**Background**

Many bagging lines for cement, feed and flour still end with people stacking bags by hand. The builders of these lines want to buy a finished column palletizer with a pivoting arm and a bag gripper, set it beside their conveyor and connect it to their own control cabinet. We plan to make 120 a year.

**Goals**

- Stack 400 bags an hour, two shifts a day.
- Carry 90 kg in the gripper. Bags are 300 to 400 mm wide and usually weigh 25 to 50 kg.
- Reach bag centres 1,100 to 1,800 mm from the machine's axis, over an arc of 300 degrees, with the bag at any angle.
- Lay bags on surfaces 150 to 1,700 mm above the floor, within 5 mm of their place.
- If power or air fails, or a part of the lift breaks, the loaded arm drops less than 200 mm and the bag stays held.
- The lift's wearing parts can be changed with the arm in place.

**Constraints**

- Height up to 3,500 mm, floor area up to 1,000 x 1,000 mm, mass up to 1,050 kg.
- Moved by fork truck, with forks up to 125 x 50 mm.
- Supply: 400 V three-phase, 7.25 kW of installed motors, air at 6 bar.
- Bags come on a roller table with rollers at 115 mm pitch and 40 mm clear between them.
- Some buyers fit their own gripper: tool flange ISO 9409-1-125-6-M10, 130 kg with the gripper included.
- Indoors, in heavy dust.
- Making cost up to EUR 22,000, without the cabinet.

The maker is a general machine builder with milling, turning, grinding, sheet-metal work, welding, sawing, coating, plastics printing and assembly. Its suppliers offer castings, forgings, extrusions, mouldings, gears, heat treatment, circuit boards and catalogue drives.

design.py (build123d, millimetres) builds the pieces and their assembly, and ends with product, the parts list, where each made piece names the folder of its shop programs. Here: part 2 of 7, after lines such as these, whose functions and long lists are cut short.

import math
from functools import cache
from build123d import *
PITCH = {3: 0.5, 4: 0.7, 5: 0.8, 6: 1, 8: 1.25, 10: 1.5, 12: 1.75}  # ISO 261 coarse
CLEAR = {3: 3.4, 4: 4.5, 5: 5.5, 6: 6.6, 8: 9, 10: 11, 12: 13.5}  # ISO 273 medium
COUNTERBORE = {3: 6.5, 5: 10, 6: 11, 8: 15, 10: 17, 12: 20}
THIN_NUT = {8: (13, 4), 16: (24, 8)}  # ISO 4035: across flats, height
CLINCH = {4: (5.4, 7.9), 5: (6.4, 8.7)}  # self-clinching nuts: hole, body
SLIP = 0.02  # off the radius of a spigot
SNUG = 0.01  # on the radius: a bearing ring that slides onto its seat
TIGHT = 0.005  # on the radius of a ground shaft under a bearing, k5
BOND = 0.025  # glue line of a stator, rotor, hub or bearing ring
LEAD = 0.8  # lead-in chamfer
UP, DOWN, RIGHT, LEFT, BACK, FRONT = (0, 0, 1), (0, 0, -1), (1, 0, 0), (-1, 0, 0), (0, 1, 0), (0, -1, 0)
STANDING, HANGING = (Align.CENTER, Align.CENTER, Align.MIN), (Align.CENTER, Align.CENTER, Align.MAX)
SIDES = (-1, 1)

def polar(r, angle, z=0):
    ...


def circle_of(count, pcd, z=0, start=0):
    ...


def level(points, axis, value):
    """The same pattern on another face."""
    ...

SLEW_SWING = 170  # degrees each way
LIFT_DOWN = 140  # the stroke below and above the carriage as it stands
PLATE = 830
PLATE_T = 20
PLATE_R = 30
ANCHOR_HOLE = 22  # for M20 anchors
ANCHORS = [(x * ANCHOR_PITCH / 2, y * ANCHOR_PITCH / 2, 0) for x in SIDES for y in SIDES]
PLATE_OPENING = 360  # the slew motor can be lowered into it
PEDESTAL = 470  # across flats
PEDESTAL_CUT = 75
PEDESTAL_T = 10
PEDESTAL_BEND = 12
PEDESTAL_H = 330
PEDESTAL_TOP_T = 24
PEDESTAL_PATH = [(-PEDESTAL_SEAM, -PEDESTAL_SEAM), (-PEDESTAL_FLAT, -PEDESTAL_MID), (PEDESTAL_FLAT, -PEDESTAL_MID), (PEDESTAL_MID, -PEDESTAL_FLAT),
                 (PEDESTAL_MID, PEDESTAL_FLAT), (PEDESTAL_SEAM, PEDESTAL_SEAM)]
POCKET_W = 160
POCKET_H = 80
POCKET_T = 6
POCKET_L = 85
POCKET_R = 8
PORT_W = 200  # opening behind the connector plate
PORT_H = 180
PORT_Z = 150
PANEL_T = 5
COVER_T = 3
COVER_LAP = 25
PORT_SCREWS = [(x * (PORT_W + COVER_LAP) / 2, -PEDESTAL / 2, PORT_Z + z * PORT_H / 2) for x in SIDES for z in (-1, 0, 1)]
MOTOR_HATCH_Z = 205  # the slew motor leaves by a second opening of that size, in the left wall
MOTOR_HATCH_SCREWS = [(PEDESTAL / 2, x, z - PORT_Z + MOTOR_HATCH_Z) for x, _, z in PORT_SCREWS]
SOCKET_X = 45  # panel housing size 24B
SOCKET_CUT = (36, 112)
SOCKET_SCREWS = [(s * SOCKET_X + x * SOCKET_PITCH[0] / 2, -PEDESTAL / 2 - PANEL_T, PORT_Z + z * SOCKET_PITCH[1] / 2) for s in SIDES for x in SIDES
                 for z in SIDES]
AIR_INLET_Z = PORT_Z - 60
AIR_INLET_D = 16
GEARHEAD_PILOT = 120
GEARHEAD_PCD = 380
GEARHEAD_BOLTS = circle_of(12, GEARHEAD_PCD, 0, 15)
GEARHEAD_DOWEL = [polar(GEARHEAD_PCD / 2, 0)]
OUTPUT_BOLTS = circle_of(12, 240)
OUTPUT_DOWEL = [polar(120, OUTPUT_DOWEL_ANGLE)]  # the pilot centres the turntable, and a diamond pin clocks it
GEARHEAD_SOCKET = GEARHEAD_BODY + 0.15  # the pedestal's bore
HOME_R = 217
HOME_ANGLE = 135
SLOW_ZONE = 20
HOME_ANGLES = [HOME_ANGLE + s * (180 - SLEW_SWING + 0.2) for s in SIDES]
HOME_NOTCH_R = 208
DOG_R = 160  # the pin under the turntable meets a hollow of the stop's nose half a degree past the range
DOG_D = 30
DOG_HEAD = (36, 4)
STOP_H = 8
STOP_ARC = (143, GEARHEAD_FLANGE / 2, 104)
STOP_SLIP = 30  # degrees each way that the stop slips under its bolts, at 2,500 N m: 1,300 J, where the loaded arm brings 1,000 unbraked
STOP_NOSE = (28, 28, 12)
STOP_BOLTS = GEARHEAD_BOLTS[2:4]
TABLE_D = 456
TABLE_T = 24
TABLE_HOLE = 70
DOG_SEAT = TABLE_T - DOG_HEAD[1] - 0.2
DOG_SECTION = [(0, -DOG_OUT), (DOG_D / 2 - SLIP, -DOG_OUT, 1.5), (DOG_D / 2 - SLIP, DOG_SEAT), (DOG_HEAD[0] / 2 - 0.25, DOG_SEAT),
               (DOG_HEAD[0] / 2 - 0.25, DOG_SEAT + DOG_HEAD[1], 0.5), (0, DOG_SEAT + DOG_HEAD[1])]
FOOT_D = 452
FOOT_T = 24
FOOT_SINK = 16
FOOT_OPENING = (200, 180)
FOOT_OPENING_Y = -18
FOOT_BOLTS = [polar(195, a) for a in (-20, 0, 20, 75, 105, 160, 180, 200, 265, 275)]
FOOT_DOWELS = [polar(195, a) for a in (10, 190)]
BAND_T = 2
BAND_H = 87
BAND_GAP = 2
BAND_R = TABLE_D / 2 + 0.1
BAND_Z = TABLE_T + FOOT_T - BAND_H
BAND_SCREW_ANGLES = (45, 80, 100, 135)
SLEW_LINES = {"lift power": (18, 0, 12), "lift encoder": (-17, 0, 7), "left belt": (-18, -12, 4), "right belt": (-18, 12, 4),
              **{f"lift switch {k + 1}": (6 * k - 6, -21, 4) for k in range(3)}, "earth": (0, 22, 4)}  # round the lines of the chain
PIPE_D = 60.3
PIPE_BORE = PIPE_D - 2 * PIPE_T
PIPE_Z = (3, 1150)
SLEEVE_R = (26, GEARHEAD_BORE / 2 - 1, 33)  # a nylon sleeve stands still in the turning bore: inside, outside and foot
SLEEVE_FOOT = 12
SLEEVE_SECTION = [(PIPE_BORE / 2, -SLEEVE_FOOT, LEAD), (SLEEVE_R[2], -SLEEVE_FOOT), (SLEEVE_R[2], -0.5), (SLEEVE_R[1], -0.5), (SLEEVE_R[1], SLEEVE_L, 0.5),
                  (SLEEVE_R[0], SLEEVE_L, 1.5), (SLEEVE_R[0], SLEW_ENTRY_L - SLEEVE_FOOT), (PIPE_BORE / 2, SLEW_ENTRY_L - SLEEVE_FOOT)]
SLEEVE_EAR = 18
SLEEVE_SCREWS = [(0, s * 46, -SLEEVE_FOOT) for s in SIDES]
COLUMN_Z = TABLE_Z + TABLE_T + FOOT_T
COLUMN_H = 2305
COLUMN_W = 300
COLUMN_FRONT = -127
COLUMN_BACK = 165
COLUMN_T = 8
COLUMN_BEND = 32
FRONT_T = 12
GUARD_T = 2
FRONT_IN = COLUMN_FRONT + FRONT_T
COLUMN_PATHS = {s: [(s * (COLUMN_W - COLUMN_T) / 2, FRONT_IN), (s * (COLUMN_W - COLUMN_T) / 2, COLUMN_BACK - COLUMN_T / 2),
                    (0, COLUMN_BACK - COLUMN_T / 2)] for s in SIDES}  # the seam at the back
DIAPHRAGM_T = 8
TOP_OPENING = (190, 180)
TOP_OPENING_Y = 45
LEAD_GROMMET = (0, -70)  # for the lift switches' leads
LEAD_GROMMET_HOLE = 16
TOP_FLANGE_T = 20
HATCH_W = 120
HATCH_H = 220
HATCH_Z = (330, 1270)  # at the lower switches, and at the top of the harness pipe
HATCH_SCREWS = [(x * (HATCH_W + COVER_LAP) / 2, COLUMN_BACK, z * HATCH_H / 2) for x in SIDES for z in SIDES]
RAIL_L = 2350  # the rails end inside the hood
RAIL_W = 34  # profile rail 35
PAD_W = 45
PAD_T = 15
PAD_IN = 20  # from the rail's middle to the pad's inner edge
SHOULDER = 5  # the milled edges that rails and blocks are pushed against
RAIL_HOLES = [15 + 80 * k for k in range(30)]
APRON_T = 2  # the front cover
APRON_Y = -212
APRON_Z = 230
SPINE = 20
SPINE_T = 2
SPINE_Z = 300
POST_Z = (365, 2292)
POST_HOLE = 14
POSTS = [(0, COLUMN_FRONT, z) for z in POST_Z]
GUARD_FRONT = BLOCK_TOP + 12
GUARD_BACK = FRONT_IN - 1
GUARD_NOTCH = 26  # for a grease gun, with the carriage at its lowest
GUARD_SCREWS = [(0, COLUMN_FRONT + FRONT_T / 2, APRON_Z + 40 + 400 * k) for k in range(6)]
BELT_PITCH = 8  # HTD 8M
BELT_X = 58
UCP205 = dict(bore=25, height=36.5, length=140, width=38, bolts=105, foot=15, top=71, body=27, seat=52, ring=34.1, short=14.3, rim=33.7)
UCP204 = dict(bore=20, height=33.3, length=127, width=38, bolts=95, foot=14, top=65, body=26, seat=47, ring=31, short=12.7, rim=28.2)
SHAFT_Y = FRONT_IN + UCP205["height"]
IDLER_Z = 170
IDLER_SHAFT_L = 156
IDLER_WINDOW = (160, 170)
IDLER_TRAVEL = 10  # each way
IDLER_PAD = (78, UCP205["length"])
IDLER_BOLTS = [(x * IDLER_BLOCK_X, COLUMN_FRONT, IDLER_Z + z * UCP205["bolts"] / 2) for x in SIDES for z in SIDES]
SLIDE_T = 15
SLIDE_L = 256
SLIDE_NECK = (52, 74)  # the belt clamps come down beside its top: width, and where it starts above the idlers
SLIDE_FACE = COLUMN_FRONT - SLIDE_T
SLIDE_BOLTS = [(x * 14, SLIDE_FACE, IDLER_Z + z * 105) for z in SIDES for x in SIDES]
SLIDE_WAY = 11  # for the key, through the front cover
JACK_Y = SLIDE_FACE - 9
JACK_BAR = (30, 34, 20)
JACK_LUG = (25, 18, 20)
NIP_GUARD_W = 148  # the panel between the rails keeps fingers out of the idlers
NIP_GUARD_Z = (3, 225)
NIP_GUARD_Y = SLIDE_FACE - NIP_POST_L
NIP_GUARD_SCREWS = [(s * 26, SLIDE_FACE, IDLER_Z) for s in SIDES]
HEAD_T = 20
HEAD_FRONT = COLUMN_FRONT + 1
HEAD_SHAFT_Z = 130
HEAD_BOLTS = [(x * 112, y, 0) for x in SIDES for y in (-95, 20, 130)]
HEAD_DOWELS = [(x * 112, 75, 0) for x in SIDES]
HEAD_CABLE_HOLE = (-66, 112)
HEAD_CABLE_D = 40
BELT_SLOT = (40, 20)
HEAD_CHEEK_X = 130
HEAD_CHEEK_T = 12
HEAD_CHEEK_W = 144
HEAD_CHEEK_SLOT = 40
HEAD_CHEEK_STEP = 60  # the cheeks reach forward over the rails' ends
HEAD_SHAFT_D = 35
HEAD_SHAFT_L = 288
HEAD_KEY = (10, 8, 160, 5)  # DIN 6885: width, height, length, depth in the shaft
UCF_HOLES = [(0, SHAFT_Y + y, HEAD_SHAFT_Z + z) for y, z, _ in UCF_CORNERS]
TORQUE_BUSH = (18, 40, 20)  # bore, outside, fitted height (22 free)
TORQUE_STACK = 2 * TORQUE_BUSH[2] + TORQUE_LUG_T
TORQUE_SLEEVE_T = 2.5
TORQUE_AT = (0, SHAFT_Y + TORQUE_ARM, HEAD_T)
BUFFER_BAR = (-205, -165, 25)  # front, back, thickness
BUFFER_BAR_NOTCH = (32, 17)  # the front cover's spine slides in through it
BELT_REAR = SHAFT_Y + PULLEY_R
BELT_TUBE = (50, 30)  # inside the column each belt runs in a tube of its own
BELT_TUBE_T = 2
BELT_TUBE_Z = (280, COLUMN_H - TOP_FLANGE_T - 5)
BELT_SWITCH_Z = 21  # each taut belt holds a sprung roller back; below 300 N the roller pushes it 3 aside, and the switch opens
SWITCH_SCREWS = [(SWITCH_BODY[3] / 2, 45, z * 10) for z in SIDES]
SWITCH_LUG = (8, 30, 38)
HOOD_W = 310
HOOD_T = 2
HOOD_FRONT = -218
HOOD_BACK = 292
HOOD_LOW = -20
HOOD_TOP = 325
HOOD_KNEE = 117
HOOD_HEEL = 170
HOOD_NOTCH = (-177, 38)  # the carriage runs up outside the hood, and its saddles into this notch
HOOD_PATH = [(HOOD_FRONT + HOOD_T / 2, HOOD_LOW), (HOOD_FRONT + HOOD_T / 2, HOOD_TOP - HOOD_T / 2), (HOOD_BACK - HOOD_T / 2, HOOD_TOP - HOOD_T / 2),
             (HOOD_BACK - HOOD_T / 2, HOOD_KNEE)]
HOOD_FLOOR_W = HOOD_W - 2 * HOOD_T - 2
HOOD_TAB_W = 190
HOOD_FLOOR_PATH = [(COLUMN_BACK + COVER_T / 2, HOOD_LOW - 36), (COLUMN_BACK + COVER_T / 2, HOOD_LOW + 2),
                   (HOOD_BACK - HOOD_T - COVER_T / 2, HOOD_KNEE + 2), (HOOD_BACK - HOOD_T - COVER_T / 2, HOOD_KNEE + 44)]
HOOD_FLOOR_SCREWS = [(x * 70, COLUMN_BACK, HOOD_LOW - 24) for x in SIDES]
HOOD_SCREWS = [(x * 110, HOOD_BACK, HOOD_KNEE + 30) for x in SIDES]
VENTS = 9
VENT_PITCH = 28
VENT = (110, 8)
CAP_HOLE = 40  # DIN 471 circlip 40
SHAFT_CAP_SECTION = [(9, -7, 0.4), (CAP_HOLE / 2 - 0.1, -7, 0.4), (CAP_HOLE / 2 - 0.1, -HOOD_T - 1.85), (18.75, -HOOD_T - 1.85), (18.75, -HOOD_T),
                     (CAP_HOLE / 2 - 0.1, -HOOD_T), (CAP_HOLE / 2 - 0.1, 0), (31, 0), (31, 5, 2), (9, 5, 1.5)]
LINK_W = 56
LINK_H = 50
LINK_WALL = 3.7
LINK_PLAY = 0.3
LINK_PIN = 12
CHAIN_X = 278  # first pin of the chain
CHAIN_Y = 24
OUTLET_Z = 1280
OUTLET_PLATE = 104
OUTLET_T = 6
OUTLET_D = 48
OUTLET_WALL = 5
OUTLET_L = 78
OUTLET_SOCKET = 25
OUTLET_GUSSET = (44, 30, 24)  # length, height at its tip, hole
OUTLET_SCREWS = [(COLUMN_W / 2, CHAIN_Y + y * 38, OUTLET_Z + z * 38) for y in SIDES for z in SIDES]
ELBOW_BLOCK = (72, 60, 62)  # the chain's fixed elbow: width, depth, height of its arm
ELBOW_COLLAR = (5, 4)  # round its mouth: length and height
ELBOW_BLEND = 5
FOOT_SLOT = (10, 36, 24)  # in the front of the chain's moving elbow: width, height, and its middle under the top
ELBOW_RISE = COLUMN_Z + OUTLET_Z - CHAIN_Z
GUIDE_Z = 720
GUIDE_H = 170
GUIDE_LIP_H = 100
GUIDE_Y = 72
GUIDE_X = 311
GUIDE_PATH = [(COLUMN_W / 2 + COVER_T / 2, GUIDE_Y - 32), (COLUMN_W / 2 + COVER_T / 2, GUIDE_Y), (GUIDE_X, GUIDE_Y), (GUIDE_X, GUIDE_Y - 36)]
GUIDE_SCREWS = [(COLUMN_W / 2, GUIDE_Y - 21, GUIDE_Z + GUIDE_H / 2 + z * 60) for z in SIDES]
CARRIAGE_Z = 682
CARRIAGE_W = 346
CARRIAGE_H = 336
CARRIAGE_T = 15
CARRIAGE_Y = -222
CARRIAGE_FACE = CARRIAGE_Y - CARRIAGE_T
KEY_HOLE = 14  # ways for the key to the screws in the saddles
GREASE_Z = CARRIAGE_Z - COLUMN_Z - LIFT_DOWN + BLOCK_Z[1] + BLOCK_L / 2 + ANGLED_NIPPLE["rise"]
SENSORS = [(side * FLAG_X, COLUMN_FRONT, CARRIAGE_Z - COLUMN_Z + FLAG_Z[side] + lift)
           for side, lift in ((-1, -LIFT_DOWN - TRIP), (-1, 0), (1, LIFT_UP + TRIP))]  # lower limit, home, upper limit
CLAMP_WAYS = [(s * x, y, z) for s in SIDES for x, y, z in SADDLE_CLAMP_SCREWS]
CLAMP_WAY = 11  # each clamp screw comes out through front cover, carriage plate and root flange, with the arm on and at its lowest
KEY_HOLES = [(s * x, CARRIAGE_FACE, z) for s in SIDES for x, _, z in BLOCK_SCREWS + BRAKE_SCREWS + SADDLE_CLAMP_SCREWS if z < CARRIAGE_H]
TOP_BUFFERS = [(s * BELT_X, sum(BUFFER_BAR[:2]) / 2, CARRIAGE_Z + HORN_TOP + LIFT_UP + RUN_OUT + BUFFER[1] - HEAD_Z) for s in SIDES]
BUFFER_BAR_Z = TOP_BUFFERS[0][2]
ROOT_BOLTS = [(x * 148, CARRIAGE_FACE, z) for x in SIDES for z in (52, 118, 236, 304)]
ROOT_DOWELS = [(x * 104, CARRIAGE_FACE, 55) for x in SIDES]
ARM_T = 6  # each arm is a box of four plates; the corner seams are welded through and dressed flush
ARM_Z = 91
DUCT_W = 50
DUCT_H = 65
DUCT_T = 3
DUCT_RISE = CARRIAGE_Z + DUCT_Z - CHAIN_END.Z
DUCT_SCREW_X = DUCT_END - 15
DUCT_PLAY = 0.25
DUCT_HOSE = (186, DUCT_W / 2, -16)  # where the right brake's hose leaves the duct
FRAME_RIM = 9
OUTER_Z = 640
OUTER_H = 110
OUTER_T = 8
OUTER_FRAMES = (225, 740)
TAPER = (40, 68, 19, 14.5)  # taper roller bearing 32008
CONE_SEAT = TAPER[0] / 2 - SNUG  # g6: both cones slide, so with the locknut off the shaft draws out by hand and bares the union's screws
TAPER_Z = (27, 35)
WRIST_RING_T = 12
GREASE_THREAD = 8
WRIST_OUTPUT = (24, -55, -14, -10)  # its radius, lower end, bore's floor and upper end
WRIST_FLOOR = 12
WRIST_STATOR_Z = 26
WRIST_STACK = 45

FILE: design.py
WRIST_ROTOR_SECTION = [(0, -28), (7 - 0.01, -28, 0.5), (7 - 0.01, 2), (7.5 + TIGHT, 2, 0.3), (7.5 + TIGHT, WRIST_FLOOR), (9.5, WRIST_FLOOR),
                       (9.5, 23), (20, 23), (20, WRIST_STATOR_Z), (18 - BOND, WRIST_STATOR_Z), (18 - BOND, WRIST_STATOR_Z + WRIST_STACK, 0.5),
                       (8, WRIST_STATOR_Z + WRIST_STACK), (8, 96), (6 + TIGHT, 96), (6 + TIGHT, 105, 0.4), (4, 105), (4, 121, 0.4), (0, 121)]
TOOL_Z = 592
TOOL_T = 16
WRIST_NECK_R = 25
TOOL_D = 160  # tool flange ISO 9409-1-125-6-M10: rim 160, recess 80, circle 125, pins 10
TOOL_RECESS = (80, 8)
TOOL_PIN = 10
TOOL_SCREWS = circle_of(6, 125)
TOOL_DOWEL_ANGLE = 30
TOOL_DOWELS = circle_of(2, 125, 0, TOOL_DOWEL_ANGLE)
WRIST_SHOULDER = OUTER_Z + TAPER_Z[0] - TAPER[2] - TOOL_Z
WRIST_NUT_Z = OUTER_Z + TAPER_Z[1] + TAPER[2] - TOOL_Z
WRIST_THREAD = (WRIST_NUT_Z - 2, WRIST_NUT_Z + 11)  # M40 x 1.5 for a KM8 locknut
WRIST_END_R = 15
WRIST_END = OUTER_Z + OUTER_H + WRIST_RING_T + WRIST_OUTPUT[2] - TOOL_Z - 2  # 2 short of the floor of the gearbox's bore
WRIST_SHAFT_SECTION = [(0, TOOL_RECESS[1]), (TOOL_RECESS[0] / 2, TOOL_RECESS[1]), (TOOL_RECESS[0] / 2, 0, LEAD), (TOOL_D / 2, 0, 1),
                       (TOOL_D / 2, TOOL_T, 1), (WRIST_NECK_R, TOOL_T), (WRIST_NECK_R, WRIST_SHOULDER, 1), (CONE_SEAT, WRIST_SHOULDER),
                       (CONE_SEAT, WRIST_THREAD[0] - 3), (18.8, WRIST_THREAD[0] - 3), (18.8, WRIST_THREAD[0]), (20, WRIST_THREAD[0]), (20, WRIST_THREAD[1], 1.2),
                       (WRIST_END_R - SNUG, WRIST_THREAD[1]), (WRIST_END_R - SNUG, WRIST_END, LEAD), (0, WRIST_END)]
WRIST_KEY = (8, 7, 36, 4)  # DIN 6885, two opposite
WRIST_KEY_Z = 134
WRIST_KEYS = (0, 180)
UNION_R = 68  # rotary feed-through
UNION_ROTOR_R = 50
UNION_PORT_R = 33
UNION_INLETS = (210, 224)
UNION_INLET_Z = 26
UNION_SCREWS = circle_of(3, 120, 0, 60)
UNION_PORTS = [(0, y * UNION_PORT_R, TOOL_RECESS[1]) for y in SIDES]
ROTOR_SCREW = [(UNION_PORT_R, 0, TOOL_RECESS[1])]

# ---------------------------------------------------------------- gripper
GRIP_PLATE = (320, 280)
GRIP_PLATE_T = 15
GRIP_OPENING = 88
DOWEL_IN = 7
DOWEL_DEPTH = DOWEL_IN + 0.5  # blind, so that no dowel can drop out
DOWEL_SLOT = (TOOL_PIN + 3, TOOL_PIN + 2 * SLIP)  # one dowel locates the plate; the other clocks it, in a slot that points at the first
BAR_X = 160
BAR_W = 40
BAR_H = 30
BAR_NOTCH = (50, 24)
BAR_SCREWS = [(-10, y, 0) for y in (-100, -50, 50, 100)]
BAR_SINK = 9  # the screws go 1.5 diameters into the aluminium plate
BAR_THREAD = 10.5  # their blind thread in the plate, with the tap's lead
BAR_END_X = 10
PROFILE_W = 30  # slotted profile 30 x 60, slot 8
PROFILE_H = 60
PROFILE_L = 830
PROFILE_CORE = 6.8
SLOT_HALF = [(4.1, 0), (4.1, 2.2), (8.25, 2.2), (8.25, 4.8), (4.05, 9)]  # half width and depth of the slot
PROFILE_Y = (GRIP_PLATE[1] + PROFILE_W) / 2
PROFILE_TOP = -GRIP_PLATE_T
CARRIER_T = 12
CARRIER_IN = 15
CARRIER_OUT = 274
CARRIER_CORNER = 20
CARRIER_WINDOW = (55, 222, 184)  # from, to and width
CARRIER_TOP = PROFILE_TOP - PROFILE_H
CARRIER_SCREWS = [(x, y * PROFILE_Y, 0) for x in (50, 240) for y in SIDES]
CLAW_X = 145
CLAW_BEARING_Y = 116
CLAW_SHAFT_L = 274
CLAW_SHAFT_D = 35  # between its journals: 40 MPa at the welds with the rated bag
CLAW_Z = CARRIER_TOP - CARRIER_T - UCP204["height"]
CLAW_BEARING_SCREWS = [(CLAW_X + x * UCP204["bolts"] / 2, y * CLAW_BEARING_Y, 0) for x in SIDES for y in SIDES]
# A toggle holds each claw shut. Strut and link lie past centre, so the bag's load only presses the piston on its end cap: no air is needed.
LEVER_L = 45
LEVER_ANGLE = 62  # above the level, when shut
LEVER_T = 8  # two levers and two struts lie either side of the link
LEVER_HUB = 25
LEVER_EYE = 14
LEVER_PIN = 16
TOGGLE_T = 15
TOGGLE_EYE = 15
TOGGLE_HORN = (38, 70)  # the link's arm for the clevis: length, and angle above the level
STRUT_L = 42
STRUT_EYE = 13
OVER_CENTRE = 5  # degrees at the strut
TOGGLE_LUG_X = 73
TOGGLE_LUG_LAP = 20  # it forks over the carrier
TOGGLE_Y = LEVER_PIN - LEVER_T / 2
STRUT_AT = Vector(TOGGLE_LUG_X - CLAW_X, UCP204["height"] + CARRIER_T / 2)  # the four pins, outward and up from the claw's shaft
LEVER_AT = Vector(polar(LEVER_L, LEVER_ANGLE))
KNEE_AT = STRUT_AT + (LEVER_AT - STRUT_AT).normalized().rotate(Axis.Z, OVER_CENTRE) * STRUT_L
CLEVIS_AT = LEVER_AT + Vector(polar(*TOGGLE_HORN))
CLAW_ARM_Y = 76
CLAW_ARM_T = 12
CLAW_ARM_KNEE = (-20, 14, -58)  # its inner and outer edge, and their height
CLAW_ARM_NECK = (-2, 30)  # it passes through the beam's upper flange, and fills the channel
BEAM_TOP = -115
BEAM_H = 97
BEAM_L = 606
BEAM_T = 4
BEAM_WEB = -12
BEAM_LIP = 20
BEAM_HOLE = 52
BEAM_PATH = [(BEAM_LIP, BEAM_TOP - BEAM_T / 2), (BEAM_WEB + BEAM_T / 2, BEAM_TOP - BEAM_T / 2),
             (BEAM_WEB + BEAM_T / 2, BEAM_TOP - BEAM_H + BEAM_T / 2), (BEAM_LIP, BEAM_TOP - BEAM_H + BEAM_T / 2)]
TINES = 6
TINE_PITCH = 115
TINE_D = 12
TINE_X = 5
TINE_TOP = -78
TINE_DROP = 210
TINE_REACH = 136
TINE_BEND = 18
TINE_Y = [(k - (TINES - 1) / 2) * TINE_PITCH for k in range(TINES)]
CYLINDER = 58  # round cylinder, across its caps
CYLINDER_BORE = 50
CYLINDER_CAP = 24
CYLINDER_L = 144
CYLINDER_NOSE = (32, 30)  # diameter and length
CYLINDER_STROKE = 80
ROD_D = 20
ROD_OUT = 42
ROD_M = 16
ROD_THREAD = 32
CLEVIS_L = 64  # ISO 8140
CYLINDER_PORTS = (15, 132)
CUSHION_SCREW = (6, 3)  # air cushions brake the swinging claw, and the needle screw of each lies sunk in its cap: diameter and depth
TRUNNION_D = 16
TRUNNION_AT = 12
TRUNNION_W = 66
TRUNNION_H = 50
PISTON_AT = TRUNNION_AT + CYLINDER_CAP + CYLINDER_STROKE
PISTON_L = 16
SWITCH_RAIL = -CYLINDER_BORE / 2 - 6
CYLINDER_X = CLAW_X + CLEVIS_AT.X + CLEVIS_L + THIN_NUT[ROD_M][1] + ROD_OUT
TRUNNION_X = CYLINDER_X - TRUNNION_AT
TRUNNION_RISE = CLAW_Z + CLEVIS_AT.Y - CARRIER_TOP
BRACKET_T = 12
BRACKET_R = 18
BRACKET_SCREWS = (-49, -17)
BRACKET_Y = (TRUNNION_W + BRACKET_T) / 2
VALVE_Y = 105
VALVE = (120, 40, 28)
DISTRIBUTOR = (100, 30, 23)
VALVE_PITCH = 44
PORT_DROP = 16
PORT_L = 8
VALVE_PORTS = (-50, -34, 0, 16, 34, 50)
DISTRIBUTOR_PORTS = (-40, -16, 0, 40)
UNDER_PLATE_SCREWS = [(x * VALVE_PITCH / 2, y * VALVE_Y, 0) for y in SIDES for x in SIDES]

CABLE_BEND = 3.05  # bend radius, in diameters
GRID = 11.5  # pitch of the lines in the chain
LEAD_RUN = 44.6  # the leads' circle round the wrist's gearbox
FREE_PINS = (0, 13)  # the chain's pins that take up its slack
LINES = {"elbow power": (0, 6, 10), "elbow encoder": (GRID, 6, 7), "wrist power": (0, -6, 8), "wrist encoder": (GRID, -6, 7), "trunk": (-GRID, 6, 8),
         "air": (-GRID, -6, 10), "earth": (0, -14.5, 4)}  # place in the chain and diameter
BRAKE_LINE = (-8, DUCT_HOSE[2], 4)  # the same in the duct and in the head plate
TWISTED_LINES = [*SLEW_LINES.values(), *[(-b, a, d) for name, (a, b, d) in LINES.items() if name != "earth"]]
LIFT_LINES = [(0, -9, 12), (0, 9, 7), (11, -4, 4), (11, 4, 4)]  # power, encoder and the two belt switches
ELBOW_LINES = {"wrist power": (4.5, 4.5, 8), "wrist encoder": (4.5, -4.5, 7), "air": (-4.5, 4.5, 8), "gripper": (-4.5, -4.5, 6),
               "earth": (0, 0, 4)}
BASE_EARTH = (110, 160, PLATE_T)  # bare threads for the earth wires
COLUMN_EARTH = (70, 100, DIAPHRAGM_T)  # on the second diaphragm
ARM_EARTH = (0, -345, ARM_Z + ARM_T)
OUTER_EARTH = (OUTER_FRAMES[1], 20, OUTER_T)
LUG_T = 1
LUG_L = 20
LUG_BARREL = 5.6
RAIL_BAR_SCREWS = [(s * BAR_X + x * BAR_END_X, -PROFILE_W / 2, PROFILE_H / 4) for s in SIDES for x in SIDES]
CLAMP_TEETH = [(k - 11.5) * BELT_PITCH for k in range(24)]


def plain_shaft(d, length):
    return [(0, -length / 2), (d / 2, -length / 2, 1), (d / 2, length / 2, 1), (0, length / 2)]


IDLER_SHAFT_SECTION = plain_shaft(UCP205["bore"], IDLER_SHAFT_L)
HEAD_SHAFT_SECTION = plain_shaft(HEAD_SHAFT_D, HEAD_SHAFT_L)
JOURNAL_R, JOURNAL_Y = UCP204["bore"] / 2, CLAW_BEARING_Y - UCP204["short"]
CLAW_SHAFT_SECTION = [(0, -CLAW_SHAFT_L / 2), (JOURNAL_R, -CLAW_SHAFT_L / 2, 1), (JOURNAL_R, -JOURNAL_Y), (CLAW_SHAFT_D / 2, -JOURNAL_Y, 1),
                      (CLAW_SHAFT_D / 2, JOURNAL_Y, 1), (JOURNAL_R, JOURNAL_Y), (JOURNAL_R, CLAW_SHAFT_L / 2, 1), (0, CLAW_SHAFT_L / 2)]


# ================================================================ features
def aimed(way, points):
    """A place at each point whose z axis looks along way."""
    return [Location(Plane(p, z_dir=way)) for p in points]


def broken(corners):
    """An outline with each corner (a, b, chamfer) broken."""
    out = []
    for before, (a, b, *size), after in zip(corners[-1:] + corners[:-1], corners, corners[1:] + corners[:1]):
        for other in (before, after) if size else ():
            step = size[0] / math.hypot(other[0] - a, other[1] - b)
            out.append((a + (other[0] - a) * step, b + (other[1] - b) * step))
        out += [] if size else [(a, b)]
    return out


def outline(corners, plane=Plane.XY):
    with BuildSketch(plane) as sketch:
        Polygon(*broken(corners), align=None)
    return sketch.sketch


def turn(section, mode=Mode.ADD):
    revolve(outline(section, Plane.XZ), Axis.Z, mode=mode)


def fold(path, thickness, radius, plane, length, way):
    """Sheet bent along a middle line, with one inner radius."""
    with BuildSketch(plane) as sketch:
        with BuildLine():
            FilletPolyline(*path, radius=radius + thickness / 2)
        trace(line_width=thickness)
    extrude(sketch.sketch, length, dir=way)


def slab(x, y, z, mode=Mode.ADD):
    with Locations((min(x), min(y), min(z))):
        Box(abs(x[1] - x[0]), abs(y[1] - y[0]), abs(z[1] - z[0]), align=Align.MIN, mode=mode)


def boss(points, way, d, height):
    with Locations(*aimed(way, points)):
        Cylinder(d / 2, height, align=STANDING)


def holes(points, face, d, depth):
    with Locations(*aimed(face, points)):
        Cylinder(d / 2, depth, align=HANGING, mode=Mode.SUBTRACT)


def tapped(points, face, m, depth):
    """A blind thread, its core drilled two pitches deeper."""
    holes(points, face, m, depth)
    holes(points, face, round(m - PITCH[m], 1), depth + 2 * PITCH[m])


def counterbored(points, face, m, depth, sink):
    holes(points, face, CLEAR[m], depth)
    holes(points, face, COUNTERBORE[m], sink)


def countersunk(points, face, m, depth):
    holes(points, face, CLEAR[m], depth)
    with Locations(*aimed(face, points)):
        Cone(CLEAR[m] / 2, 1.13 * m, 1.13 * m - CLEAR[m] / 2, align=HANGING, mode=Mode.SUBTRACT)


def grease_port(points, face, depth):
    holes(points, face, 6, GREASE_THREAD)
    holes(points, face, round(6 - PITCH[6], 1), depth)


def window(centre, face, across, size, radius, depth):
    """An opening with round corners; size[0] lies along across."""
    with BuildSketch(Plane(centre, across, face)) as sketch:
        RectangleRounded(*size, radius)
    extrude(sketch.sketch, -depth, mode=Mode.SUBTRACT)


def keyseat(key, radius, z, angle=0):
    with BuildSketch(Plane(polar(radius - key[3], angle, z), UP, polar(1, angle))) as sketch:
        SlotOverall(key[2], key[0])
    extrude(sketch.sketch, key[3], mode=Mode.SUBTRACT)


def box_tube(plane, size, wall, radius, length):
    with BuildSketch(plane) as sketch:
        RectangleRounded(*size, radius)
        RectangleRounded(size[0] - 2 * wall, size[1] - 2 * wall, radius - wall, mode=Mode.SUBTRACT)
    extrude(sketch.sketch, length)


def frame_screws(size, z=0):
    return [(0, s * (size[1] / 2 - FRAME_RIM), z) for s in SIDES]


def mirrored(points):
    return [(-x, y, z) for x, y, z in points]


# ================================================================ base
def make_floor_plate():
    with BuildPart() as plate:
        with BuildSketch():
            RectangleRounded(PLATE, PLATE, PLATE_R)
            Circle(PLATE_OPENING / 2, mode=Mode.SUBTRACT)
            with Locations(*ANCHORS):
                Circle(ANCHOR_HOLE / 2, mode=Mode.SUBTRACT)
        extrude(amount=PLATE_T)
        tapped([BASE_EARTH], UP, 6, 10)
    return plate.part


def make_pedestal_front():
    with BuildPart() as wall:
        fold(PEDESTAL_PATH, PEDESTAL_T, PEDESTAL_BEND, Plane.XY, PEDESTAL_H, UP)
    return wall.part


def make_pedestal_rear():
    with BuildPart() as wall:
        fold(PEDESTAL_PATH, PEDESTAL_T, PEDESTAL_BEND, Plane.XY, PEDESTAL_H, UP)
        window((0, -PEDESTAL / 2, PORT_Z), FRONT, RIGHT, (PORT_W, PORT_H), 15, PEDESTAL_T)
        holes(PORT_SCREWS, FRONT, 6, PEDESTAL_T)
        window((PEDESTAL / 2, 0, MOTOR_HATCH_Z), RIGHT, BACK, (PORT_W, PORT_H), 15, PEDESTAL_T)
        holes(MOTOR_HATCH_SCREWS, RIGHT, 6, PEDESTAL_T)
    return wall.part


def make_motor_hatch():
    with BuildPart() as hatch:
        with BuildSketch(Plane((PEDESTAL / 2, 0, MOTOR_HATCH_Z), BACK, RIGHT)):
            RectangleRounded(PORT_W + 2 * COVER_LAP, PORT_H + 2 * COVER_LAP, 10)
        extrude(amount=COVER_T)
        holes(MOTOR_HATCH_SCREWS, LEFT, CLEAR[6], COVER_T)
    return hatch.part


def make_pedestal_top():
    half = PEDESTAL / 2
    with BuildPart() as top:
        with BuildSketch() as plan:
            Polygon(*broken([(x * half, y * half, PEDESTAL_CUT) for x, y in ((-1, -1), (1, -1), (1, 1), (-1, 1))]), align=None)
            fillet(plan.vertices(), PEDESTAL_BEND + PEDESTAL_T)
            Circle(GEARHEAD_SOCKET / 2, mode=Mode.SUBTRACT)
        extrude(amount=PEDESTAL_TOP_T)
        holes(GEARHEAD_BOLTS, DOWN, 12, PEDESTAL_TOP_T)
        holes(GEARHEAD_DOWEL, DOWN, 10, PEDESTAL_TOP_T)
        holes([polar(HOME_R, angle) for angle in HOME_ANGLES], DOWN, 8, PEDESTAL_TOP_T)
    return top.part


def make_fork_pocket():
    with BuildPart() as pocket:
        box_tube(Plane((0, POCKET_L / 2, 0), RIGHT, FRONT), (POCKET_W, POCKET_H), POCKET_T, POCKET_R, POCKET_L)
    return pocket.part


def make_connector_plate():
    face = -PEDESTAL / 2 - PANEL_T
    with BuildPart() as plate:
        with BuildSketch(Plane((0, face, PORT_Z), RIGHT, FRONT)):
            RectangleRounded(PORT_W + 2 * COVER_LAP, PORT_H + 2 * COVER_LAP, 10)
            with GridLocations(2 * SOCKET_X, 0, 2, 1):
                RectangleRounded(*SOCKET_CUT, 3, mode=Mode.SUBTRACT)
        extrude(amount=-PANEL_T)
        holes(level(PORT_SCREWS, "y", face), FRONT, CLEAR[6], PANEL_T)
        holes(SOCKET_SCREWS, FRONT, 4, PANEL_T)
        holes([(0, face, AIR_INLET_Z)], FRONT, AIR_INLET_D + 0.4, PANEL_T)
    return plate.part


def make_slew_stop():
    """A friction stop: two of the gearhead's bolts clamp it on the flange with 22 kN each, and it slips along its slot when it is hit."""
    inner, outer, angle = STOP_ARC
    first, last = (math.degrees(math.atan2(y, x)) for x, y, _ in STOP_BOLTS)
    with BuildPart() as stop:
        with BuildSketch() as plan:
            with BuildLine():
                CenterArc((0, 0), (inner + outer) / 2, 90 - angle / 2, angle)
            trace(line_width=outer - inner)
            fillet(plan.vertices(), 3)
            SlotArc(Edge.make_circle(GEARHEAD_PCD / 2, start_angle=first - STOP_SLIP, end_angle=last + STOP_SLIP), CLEAR[12], mode=Mode.SUBTRACT)
        extrude(amount=STOP_H)
    return stop.part


def make_stop_nose():
    """Each of its hollows fits the dog."""
    with BuildPart() as nose:
        with BuildSketch():
            with Locations((0, DOG_R)):
                Rectangle(*STOP_NOSE[:2])
            with Locations(*[polar(DOG_R, 270 + s * (SLEW_SWING + 0.5)) for s in SIDES]):
                Circle(DOG_D / 2, mode=Mode.SUBTRACT)
        extrude(amount=STOP_NOSE[2])
    return nose.part


def make_slew_sleeve():
    """z = 0 is the gearhead's underside, which only its two ears touch."""
    with BuildPart() as sleeve:
        with BuildSketch(Plane.XY.offset(-SLEEVE_FOOT)):
            SlotCenterPoint((0, 0), SLEEVE_SCREWS[0][:2], SLEEVE_EAR)
            Circle(SLEEVE_R[1], mode=Mode.SUBTRACT)
        extrude(amount=SLEEVE_FOOT - 0.5)
        boss(SLEEVE_SCREWS, UP, SLEEVE_EAR - 2, SLEEVE_FOOT)
        turn(SLEEVE_SECTION)
        holes(SLEEVE_SCREWS, DOWN, CLEAR[6], SLEEVE_FOOT)
    return sleeve.part


# ================================================================ column
def make_turntable():
    with BuildPart() as table:
        Cylinder(TABLE_D / 2, TABLE_T, align=STANDING)
        holes([(0, 0, 0)], DOWN, TABLE_HOLE, TABLE_T)
        holes([(0, 0, 0)], DOWN, GEARHEAD_PILOT, 5)
        counterbored(level(OUTPUT_BOLTS, "z", TABLE_T), UP, 12, TABLE_T, 12.5)
        holes(OUTPUT_DOWEL + FOOT_DOWELS, DOWN, 10, TABLE_T)
        holes(FOOT_BOLTS, DOWN, 12, TABLE_T)
        holes([polar(DOG_R, 270)], DOWN, DOG_D, TABLE_T)
        holes([polar(DOG_R, 270, TABLE_T)], UP, DOG_HEAD[0], TABLE_T - DOG_SEAT)
        with BuildSketch() as notch:
            with BuildLine():
                CenterArc((0, 0), TABLE_D / 2, HOME_ANGLE + 180 - SLOW_ZONE, 2 * SLOW_ZONE)
            trace(line_width=TABLE_D - 2 * HOME_NOTCH_R)
            fillet(notch.vertices(), 3)
        extrude(amount=TABLE_T, mode=Mode.SUBTRACT)
        for angle in BAND_SCREW_ANGLES:
            tapped([polar(TABLE_D / 2, angle, TABLE_T / 2)], polar(1, angle), 6, 12)
    return table.part


def make_slew_dog():
    """Its head is shut in between turntable and foot flange."""
    with BuildPart() as dog:
        turn(DOG_SECTION)
    return dog.part


def make_slew_cover():
    gap = math.degrees(BAND_GAP / BAND_R)
    with BuildPart() as band:
        with BuildSketch(Plane((0, 0, 0), polar(1, 90 + gap / 2), polar(1, gap / 2))):
            with Locations((BAND_R, BAND_Z)):
                Rectangle(BAND_T, BAND_H, align=Align.MIN)
        revolve(axis=Axis.Z, revolution_arc=360 - gap)
        for angle in BAND_SCREW_ANGLES:
            holes([polar(BAND_R + BAND_T, angle, TABLE_T / 2)], polar(1, angle), CLEAR[6], 2 * BAND_T)
    return band.part


def make_foot_flange():
    with BuildPart() as flange:
        Cylinder(FOOT_D / 2, FOOT_T, align=STANDING)
        window((0, FOOT_OPENING_Y, FOOT_T), UP, RIGHT, FOOT_OPENING, 15, FOOT_T)
        counterbored(level(FOOT_BOLTS, "z", FOOT_T), UP, 12, FOOT_T, FOOT_SINK)
        holes(FOOT_DOWELS, DOWN, 10, FOOT_T)
    return flange.part


def column_wall(side):
    """A side of the column with half of its back."""
    fold(COLUMN_PATHS[side], COLUMN_T, COLUMN_BEND, Plane.XY, COLUMN_H, UP)
    for height in HATCH_Z:
        window((0, COLUMN_BACK, height), BACK, RIGHT, (HATCH_W, HATCH_H), 20, COLUMN_T)
    screws = [(x, y, height + z) for height in HATCH_Z for x, y, z in HATCH_SCREWS] + [(x, y, COLUMN_H + z) for x, y, z in HOOD_FLOOR_SCREWS]
    holes([p for p in screws if side * p[0] > 0], BACK, 6, COLUMN_T)


def make_column_left():
    with BuildPart() as wall:
        column_wall(-1)
    return wall.part


def make_column_right():
    with BuildPart() as wall:
        column_wall(1)
        holes([(COLUMN_W / 2, CHAIN_Y, OUTLET_Z)], RIGHT, OUTLET_D + 2, COLUMN_T)
        holes(OUTLET_SCREWS + GUIDE_SCREWS, RIGHT, 6, COLUMN_T)
    return wall.part


def make_column_front():
    with BuildPart() as front:
        slab((-COLUMN_W / 2, COLUMN_W / 2), (COLUMN_FRONT, FRONT_IN), (0, COLUMN_H))
        window((0, COLUMN_FRONT, IDLER_Z), FRONT, RIGHT, IDLER_WINDOW, 12, FRONT_T)
        for side in SIDES:
            tapped(level(GUARD_SCREWS, "x", side * COLUMN_W / 2), (side, 0, 0), 5, 10)
        holes(level(SLIDE_BOLTS, "y", COLUMN_FRONT), FRONT, 10, FRONT_T)
        holes(POSTS + SENSORS, FRONT, 8, FRONT_T)
    return front.part


def bulkhead(thickness):
    """A plate across the column."""
    half, back = COLUMN_W / 2 - COLUMN_T - 0.05, COLUMN_BACK - COLUMN_T - 0.05
    with BuildSketch() as plan:
        Polygon((-half, FRONT_IN), (half, FRONT_IN), (half, back), (-half, back), align=None)
        fillet(plan.vertices().group_by(Axis.Y)[-1], COLUMN_BEND)
    extrude(plan.sketch, thickness)


def make_diaphragm():
    """One opening takes the harness pipe and both belt tubes."""
    with BuildPart() as plate:
        bulkhead(DIAPHRAGM_T)
        window((0, BELT_REAR, 0), DOWN, RIGHT, (2 * BELT_X + BELT_TUBE[0] + 0.4, BELT_TUBE[1] + 0.4), 2 * BELT_TUBE_T, DIAPHRAGM_T)
        holes([(0, 0, 0)], DOWN, PIPE_D + 0.4, DIAPHRAGM_T)
        holes([(*HEAD_CABLE_HOLE, 0)], DOWN, HEAD_CABLE_D, DIAPHRAGM_T)
        holes([(*LEAD_GROMMET, 0)], DOWN, LEAD_GROMMET_HOLE, DIAPHRAGM_T)
        holes([COLUMN_EARTH], UP, 6, DIAPHRAGM_T)
    return plate.part

def make_harness_pipe():
    with BuildPart() as pipe:
        ring(PIPE_BORE / 2, PIPE_D / 2, *PIPE_Z)
    return pipe.part


def make_belt_tube():
    with BuildPart() as tube:
        box_tube(Plane.XY.offset(BELT_TUBE_Z[0]), BELT_TUBE, BELT_TUBE_T, 2 * BELT_TUBE_T, BELT_TUBE_Z[1] - BELT_TUBE_Z[0])
    return tube.part


def make_top_flange():
    with BuildPart() as flange:
        bulkhead(TOP_FLANGE_T)
        window((0, TOP_OPENING_Y, 0), DOWN, RIGHT, TOP_OPENING, 20, TOP_FLANGE_T)
        holes(HEAD_BOLTS, DOWN, 12, TOP_FLANGE_T)
        holes(HEAD_DOWELS, DOWN, 10, TOP_FLANGE_T)
    return flange.part


def make_rail_pad():
    with BuildPart() as pad:
        slab((0, RAIL_L), (-PAD_IN, PAD_W - PAD_IN), (0, PAD_T))
        slab((0, RAIL_L), (RAIL_W / 2, PAD_W - PAD_IN), (PAD_T, PAD_T + SHOULDER))
        holes([(x, 0, PAD_T) for x in RAIL_HOLES], UP, 8, PAD_T)
    return pad.part


def make_jack_bar():
    with BuildPart() as bar:
        slab((-JACK_BAR[0] / 2, JACK_BAR[0] / 2), (-JACK_BAR[1], 0), (0, JACK_BAR[2]))
        holes([(0, JACK_Y - COLUMN_FRONT, 0)], DOWN, 8, JACK_BAR[2])
    return bar.part


def make_jack_lug():
    with BuildPart() as lug:
        slab((-JACK_LUG[0] / 2, JACK_LUG[0] / 2), (-JACK_LUG[1], 0), (0, JACK_LUG[2]))
        holes([(0, JACK_Y - SLIDE_FACE, 0)], DOWN, CLEAR[8], JACK_LUG[2])
    return lug.part


def idler_slots(points, width, depth):
    with BuildSketch(Plane.XZ.offset(-points[0][1])) as slots:
        with Locations(*[(x, z) for x, _, z in points]):
            SlotCenterToCenter(2 * IDLER_TRAVEL, width, rotation=90)
    extrude(slots.sketch, depth, dir=BACK, mode=Mode.SUBTRACT)


def make_idler_slide():
    (neck, rise), half = SLIDE_NECK, IDLER_PAD[0] / 2
    side = [(half, -SLIDE_L / 2), (half, rise), (neck / 2, rise + half - neck / 2), (neck / 2, SLIDE_L / 2)]
    with BuildPart() as slide:
        with BuildSketch(Plane((0, COLUMN_FRONT, IDLER_Z), RIGHT, FRONT)) as view:
            Polygon(*side, *[(-x, z) for x, z in side[::-1]], align=None)
            fillet(view.vertices(), 5)
        extrude(amount=SLIDE_T)
        idler_slots(SLIDE_BOLTS, CLEAR[10], SLIDE_T)
        holes(IDLER_BOLTS, BACK, 10, SLIDE_T)
        holes(NIP_GUARD_SCREWS, FRONT, 6, SLIDE_T)
    return slide.part


def make_idler_pad():
    """It makes up the wall's thickness under the bearings."""
    with BuildPart() as pad:
        with BuildSketch(Plane((0, FRONT_IN, IDLER_Z), RIGHT, FRONT)):
            RectangleRounded(*IDLER_PAD, 5)
        extrude(amount=FRONT_T)
        holes(IDLER_BOLTS, FRONT, CLEAR[10], FRONT_T)
    return pad.part


def make_column_hatch():
    with BuildPart() as hatch:
        with BuildSketch(Plane((0, COLUMN_BACK, 0), RIGHT, BACK)):
            RectangleRounded(HATCH_W + 2 * COVER_LAP, HATCH_H + 2 * COVER_LAP, 10)
        extrude(amount=COVER_T)
        holes(HATCH_SCREWS, FRONT, CLEAR[6], COVER_T)
    return hatch.part


def make_front_cover():
    with BuildPart() as cover:
        slab((-COLUMN_W / 2, COLUMN_W / 2), (APRON_Y - APRON_T, APRON_Y), (APRON_Z, COLUMN_H))
        holes(level(POSTS, "y", APRON_Y), BACK, POST_HOLE, APRON_T)
        holes(level(SLIDE_BOLTS[2:], "y", APRON_Y), BACK, SLIDE_WAY, APRON_T)
        holes([(x, APRON_Y, CARRIAGE_Z - COLUMN_Z - LIFT_DOWN + z) for x, _, z in CLAMP_WAYS], BACK, CLAMP_WAY, APRON_T)
    return cover.part


def make_cover_spine():
    with BuildPart() as spine:
        box_tube(Plane((0, APRON_Y + SPINE / 2, SPINE_Z)), (SPINE, SPINE), SPINE_T, SPINE_T + 0.5, COLUMN_H - SPINE_Z)
        holes(level(POSTS, "y", APRON_Y), FRONT, CLEAR[8], SPINE)
        holes(level(POSTS, "y", APRON_Y), FRONT, POST_HOLE, SPINE / 2)
    return spine.part


def make_side_guard():
    with BuildPart() as guard:
        slab((0, GUARD_T), (GUARD_FRONT, GUARD_BACK), (APRON_Z, COLUMN_H - 2))
        holes(GUARD_SCREWS, LEFT, CLEAR[5], GUARD_T)
        holes([(0, GUARD_FRONT, GREASE_Z)], LEFT, GUARD_NOTCH, GUARD_T)
    return guard.part


def make_nip_guard():
    with BuildPart() as guard:
        slab((-NIP_GUARD_W / 2, NIP_GUARD_W / 2), (NIP_GUARD_Y - GUARD_T, NIP_GUARD_Y), NIP_GUARD_Z)
        fillet(guard.edges().filter_by(Axis.Y), 4)
        idler_slots(level(NIP_GUARD_SCREWS, "y", NIP_GUARD_Y - GUARD_T), CLEAR[6], GUARD_T)
    return guard.part


def make_idler_shaft():
    with BuildPart() as shaft:
        turn(IDLER_SHAFT_SECTION)
    return shaft.part


# ================================================================ head and hood
def make_head_plate():
    half = COLUMN_W / 2
    with BuildPart() as plate:
        with BuildSketch() as plan:
            Polygon((-half, HEAD_FRONT), (half, HEAD_FRONT), (half, COLUMN_BACK), (-half, COLUMN_BACK), align=None)
            fillet(plan.vertices().group_by(Axis.Y)[-1], COLUMN_BEND + COLUMN_T)
            with Locations(*[(s * BELT_X, BELT_REAR) for s in SIDES]):
                RectangleRounded(*BELT_SLOT, 5, mode=Mode.SUBTRACT)
            with Locations(HEAD_CABLE_HOLE):
                Circle(HEAD_CABLE_D / 2, mode=Mode.SUBTRACT)
        extrude(amount=HEAD_T)
        holes(HEAD_BOLTS, DOWN, CLEAR[12], HEAD_T)
        holes(HEAD_DOWELS, DOWN, 10, HEAD_T)
        holes([TORQUE_AT], UP, 12, HEAD_T)
    return plate.part


def make_head_cheek():
    top, front, back = HOOD_TOP - HOOD_T, SHAFT_Y - HEAD_CHEEK_W / 2, SHAFT_Y + HEAD_CHEEK_W / 2
    with BuildPart() as cheek:
        with BuildSketch(Plane.YZ):
            Polygon((HEAD_FRONT, HEAD_T), (back, HEAD_T), (back, top), (front, top), (BUFFER_BAR[0], BUFFER_BAR_Z + BUFFER_BAR[2] + 6),
                    (BUFFER_BAR[0], BUFFER_BAR_Z - 6), (front, HEAD_CHEEK_STEP), (HEAD_FRONT, HEAD_CHEEK_STEP), align=None)
            with Locations((SHAFT_Y, top)):
                SlotCenterToCenter(2 * (top - HEAD_SHAFT_Z), HEAD_CHEEK_SLOT, rotation=90, mode=Mode.SUBTRACT)
        extrude(amount=HEAD_CHEEK_T)
        holes(UCF_HOLES, LEFT, CLEAR[12], HEAD_CHEEK_T)
    return cheek.part


def make_buffer_bar():
    """It leads the top buffers' load into both cheeks."""
    front, back, thickness = BUFFER_BAR
    with BuildPart() as bar:
        slab((-HEAD_CHEEK_X, HEAD_CHEEK_X), (front, back), (BUFFER_BAR_Z, BUFFER_BAR_Z + thickness))
        window((0, front, BUFFER_BAR_Z), DOWN, RIGHT, (BUFFER_BAR_NOTCH[0], 2 * BUFFER_BAR_NOTCH[1]), 6, thickness)
        holes(TOP_BUFFERS, DOWN, 8, thickness)
    return bar.part


def make_switch_lug():
    thickness, width, height = SWITCH_LUG
    with BuildPart() as lug:
        Box(thickness, width, height, align=STANDING)
        holes([(thickness / 2, 0, BELT_SWITCH_Z + z) for _, _, z in SWITCH_SCREWS], RIGHT, 4, thickness)
    return lug.part


def make_torque_sleeve():
    """Its length sets the squeeze of the two rubber rings."""
    with BuildPart() as sleeve:
        ring(TORQUE_BUSH[0] / 2 - TORQUE_SLEEVE_T, TORQUE_BUSH[0] / 2, 0, TORQUE_STACK)
    return sleeve.part


def make_head_shaft():
    with BuildPart() as shaft:
        turn(HEAD_SHAFT_SECTION)
        keyseat(HEAD_KEY, HEAD_SHAFT_D / 2, 0)
    return shaft.part


def make_hood_wrap():
    with BuildPart() as wrap:
        fold(HOOD_PATH, HOOD_T, HOOD_T, Plane.YZ.offset(HOOD_T - HOOD_W / 2), HOOD_W - 2 * HOOD_T, RIGHT)
        holes(HOOD_SCREWS, BACK, CLEAR[5], HOOD_T)
    return wrap.part


def make_hood_side():
    with BuildPart() as side:
        with BuildSketch(Plane.YZ) as view:
            Polygon((HOOD_FRONT, HOOD_NOTCH[1]), HOOD_NOTCH, (HOOD_NOTCH[0], HOOD_LOW), (HOOD_HEEL, HOOD_LOW), (HOOD_BACK, HOOD_KNEE),
                    (HOOD_BACK, HOOD_TOP), (HOOD_FRONT, HOOD_TOP), align=None)
            fillet(view.vertices().group_by(Axis.Y)[-1], 2 * HOOD_T)
            with Locations((SHAFT_Y, HEAD_SHAFT_Z)):
                Circle(CAP_HOLE / 2 + 0.1, mode=Mode.SUBTRACT)
        extrude(amount=HOOD_T)
    return side.part


def make_hood_floor():
    low, high = (Vector(0, *p) for p in HOOD_FLOOR_PATH[1:3])
    slope = Plane((low + high) / 2, RIGHT, Vector(RIGHT).cross(high - low))
    wide = low + (high - low).normalized() * 2 * COVER_T
    with BuildPart() as floor:
        fold(HOOD_FLOOR_PATH, COVER_T, COVER_T, Plane.YZ.offset(-HOOD_TAB_W / 2), HOOD_TAB_W, RIGHT)
        fold([(wide.Y, wide.Z), *HOOD_FLOOR_PATH[2:]], COVER_T, COVER_T, Plane.YZ.offset(-HOOD_FLOOR_W / 2), HOOD_FLOOR_W, RIGHT)
        with BuildSketch(slope):
            with GridLocations(VENT_PITCH, 0, VENTS, 1):
                SlotOverall(*VENT, rotation=90)
        extrude(amount=COVER_T, both=True, mode=Mode.SUBTRACT)
        holes(HOOD_FLOOR_SCREWS, FRONT, CLEAR[6], COVER_T)
        holes(HOOD_SCREWS, BACK, CLINCH[5][0], HOOD_T + COVER_T)
    return floor.part


def make_shaft_cap():
    with BuildPart() as cap:
        turn(SHAFT_CAP_SECTION)
    return cap.part


# ================================================================ ends and guide of the energy chain
def make_outlet_flange():
    with BuildPart() as flange:
        with BuildSketch(Plane((COLUMN_W / 2, CHAIN_Y, OUTLET_Z), BACK, RIGHT)):
            RectangleRounded(OUTLET_PLATE, OUTLET_PLATE, 4)
            Circle(OUTLET_D / 2 + 0.2, mode=Mode.SUBTRACT)
        extrude(amount=OUTLET_T)
        holes(OUTLET_SCREWS, LEFT, CLEAR[6], OUTLET_T)
    return flange.part


def make_outlet_gusset():
    length, tip, hole = OUTLET_GUSSET
    with BuildPart() as gusset:
        with BuildSketch():
            Polygon((0, -OUTLET_PLATE / 2), (length, -tip / 2), (length, tip / 2), (0, OUTLET_PLATE / 2), align=None)
            with Locations((length / 2, 0)):
                Circle(hole / 2, mode=Mode.SUBTRACT)
        extrude(amount=COVER_T / 2, both=True)
    return gusset.part


def make_outlet_tube():
    with BuildPart() as tube:
        boss([(0, 0, 0)], RIGHT, OUTLET_D, OUTLET_L)
        holes([(0, 0, 0)], LEFT, OUTLET_D - 2 * OUTLET_WALL, OUTLET_L)
        holes([(OUTLET_L - OUTLET_SOCKET / 2, 0, OUTLET_D / 2)], UP, 5, 2 * OUTLET_WALL)
    return tube.part


def link_cheeks(inner, z, reach):
    """The two side plates of a link's joint about z, joined on toward reach: inner ones carry pins, outer ones have holes."""
    out = LINK_W / 2 - (LINK_WALL + LINK_PLAY) * inner
    for side in SIDES:
        boss([(side * out, 0, z)], (-side, 0, 0), LINK_H, LINK_WALL)
        slab((side * out, side * (out - LINK_WALL)), (-LINK_H / 2, LINK_H / 2), (z, reach))
        if inner:
            boss([(side * out, 0, z)], (side, 0, 0), LINK_PIN - 0.2, LINK_WALL + LINK_PLAY)
        else:
            holes([(side * out, 0, z)], (side, 0, 0), LINK_PIN, LINK_WALL)


def cable_bend(rise, reach, depth):
    """The room in which the harness turns from the chain toward -x."""
    half = LINK_W / 2 - 2 * LINK_WALL - LINK_PLAY
    with BuildSketch(Plane.XZ) as room:
        Polygon((-half, 0), (half, 0), (half, rise + half), (reach, rise + half), (reach, rise - half), (-half, rise - half), align=None)
        fillet(room.vertices().sort_by_distance((-half, rise - half))[0], 12)
        fillet(room.vertices().sort_by_distance((half, rise + half))[0], 30)
    extrude(room.sketch, depth / 2, both=True, mode=Mode.SUBTRACT)


def make_chain_head():
    width, depth, arm = ELBOW_BLOCK
    low, reach = LINK_H / 2 + 2, COLUMN_W / 2 + OUTLET_L - OUTLET_SOCKET - CHAIN_X
    with BuildPart() as head:
        slab((-width / 2, width / 2), (-depth / 2, depth / 2), (low, ELBOW_RISE + arm / 2))
        slab((reach, 0), (-depth / 2, depth / 2), (ELBOW_RISE - arm / 2, ELBOW_RISE + arm / 2))
        fillet(head.edges().filter_by(Axis.Z).group_by(Axis.X)[-1], ELBOW_BLEND)
        fillet(head.edges().group_by(Axis.Z)[-1], 2)
        with BuildSketch(Plane((reach, 0, ELBOW_RISE), BACK, RIGHT)):
            RectangleRounded(depth + 2 * ELBOW_COLLAR[1], arm + 2 * ELBOW_COLLAR[1], ELBOW_COLLAR[1])
        extrude(amount=ELBOW_COLLAR[0])
        for side in SIDES:
            slab((side * width / 2, side * (LINK_W / 2 + 4)), (-depth / 2, depth / 2), (-12, low))
        cable_bend(ELBOW_RISE, reach + OUTLET_SOCKET, 34)
        slab((4 - width / 2, width / 2 - 4), (4 - depth / 2, depth / 2 - 4), (low + 8, ELBOW_RISE + arm / 2 - 4), Mode.SUBTRACT)
        link_cheeks(True, 0, low)
        holes([(reach, 0, ELBOW_RISE)], LEFT, OUTLET_D + 0.3, OUTLET_SOCKET)
        holes([(reach + OUTLET_SOCKET / 2, 0, ELBOW_RISE + arm / 2)], UP, CLEAR[5], arm / 2)
    return head.part


def make_chain_foot():
    low, play = LINK_H / 2 + 2, DUCT_T + DUCT_PLAY
    with BuildPart() as foot:
        slab((-LINK_W / 2, LINK_W / 2), (-LINK_H / 2, LINK_H / 2), (low, DUCT_RISE + DUCT_H / 2))
        fillet(foot.edges().group_by(Axis.Z)[-1], 2)
        with BuildSketch(Plane((-LINK_W / 2, 0, DUCT_RISE), BACK, LEFT)):
            RectangleRounded(DUCT_W - 2 * play, DUCT_H - 2 * play, 2)
        extrude(amount=30)
        cable_bend(DUCT_RISE, -LINK_W / 2 - 30, 34)
        window((0, -LINK_H / 2, DUCT_RISE + DUCT_H / 2 - FOOT_SLOT[2]), FRONT, RIGHT, FOOT_SLOT[:2], 2, 4)
        link_cheeks(False, 0, low)
        holes([(DUCT_SCREW_X - CHAIN_X, 0, DUCT_RISE - DUCT_H / 2)], DOWN, 6, DUCT_H / 2)  # for a knurled insert M5
    return foot.part


def make_chain_guide():
    with BuildPart() as guide:
        fold(GUIDE_PATH, COVER_T, COVER_T, Plane.XY.offset(GUIDE_Z), GUIDE_H, UP)
        for z in (GUIDE_Z, GUIDE_Z + (GUIDE_H + GUIDE_LIP_H) / 2):
            slab((GUIDE_X - 60, GUIDE_X + COVER_T), (0, GUIDE_Y + COVER_T), (z, z + (GUIDE_H - GUIDE_LIP_H) / 2), Mode.SUBTRACT)
        holes(GUIDE_SCREWS, LEFT, CLEAR[6], COVER_T)
    return guide.part


# ================================================================ carriage and box
def make_carriage_plate():
    with BuildPart() as plate:
        slab((-CARRIAGE_W / 2, CARRIAGE_W / 2), (CARRIAGE_FACE, CARRIAGE_Y), (0, CARRIAGE_H))
        holes(KEY_HOLES + [(0, CARRIAGE_FACE, COLUMN_Z + POST_Z[0] - CARRIAGE_Z)], FRONT, KEY_HOLE, CARRIAGE_T)
        holes(ROOT_BOLTS, FRONT, 12, CARRIAGE_T)
        holes(ROOT_DOWELS, FRONT, 10, CARRIAGE_T)
    return plate.part
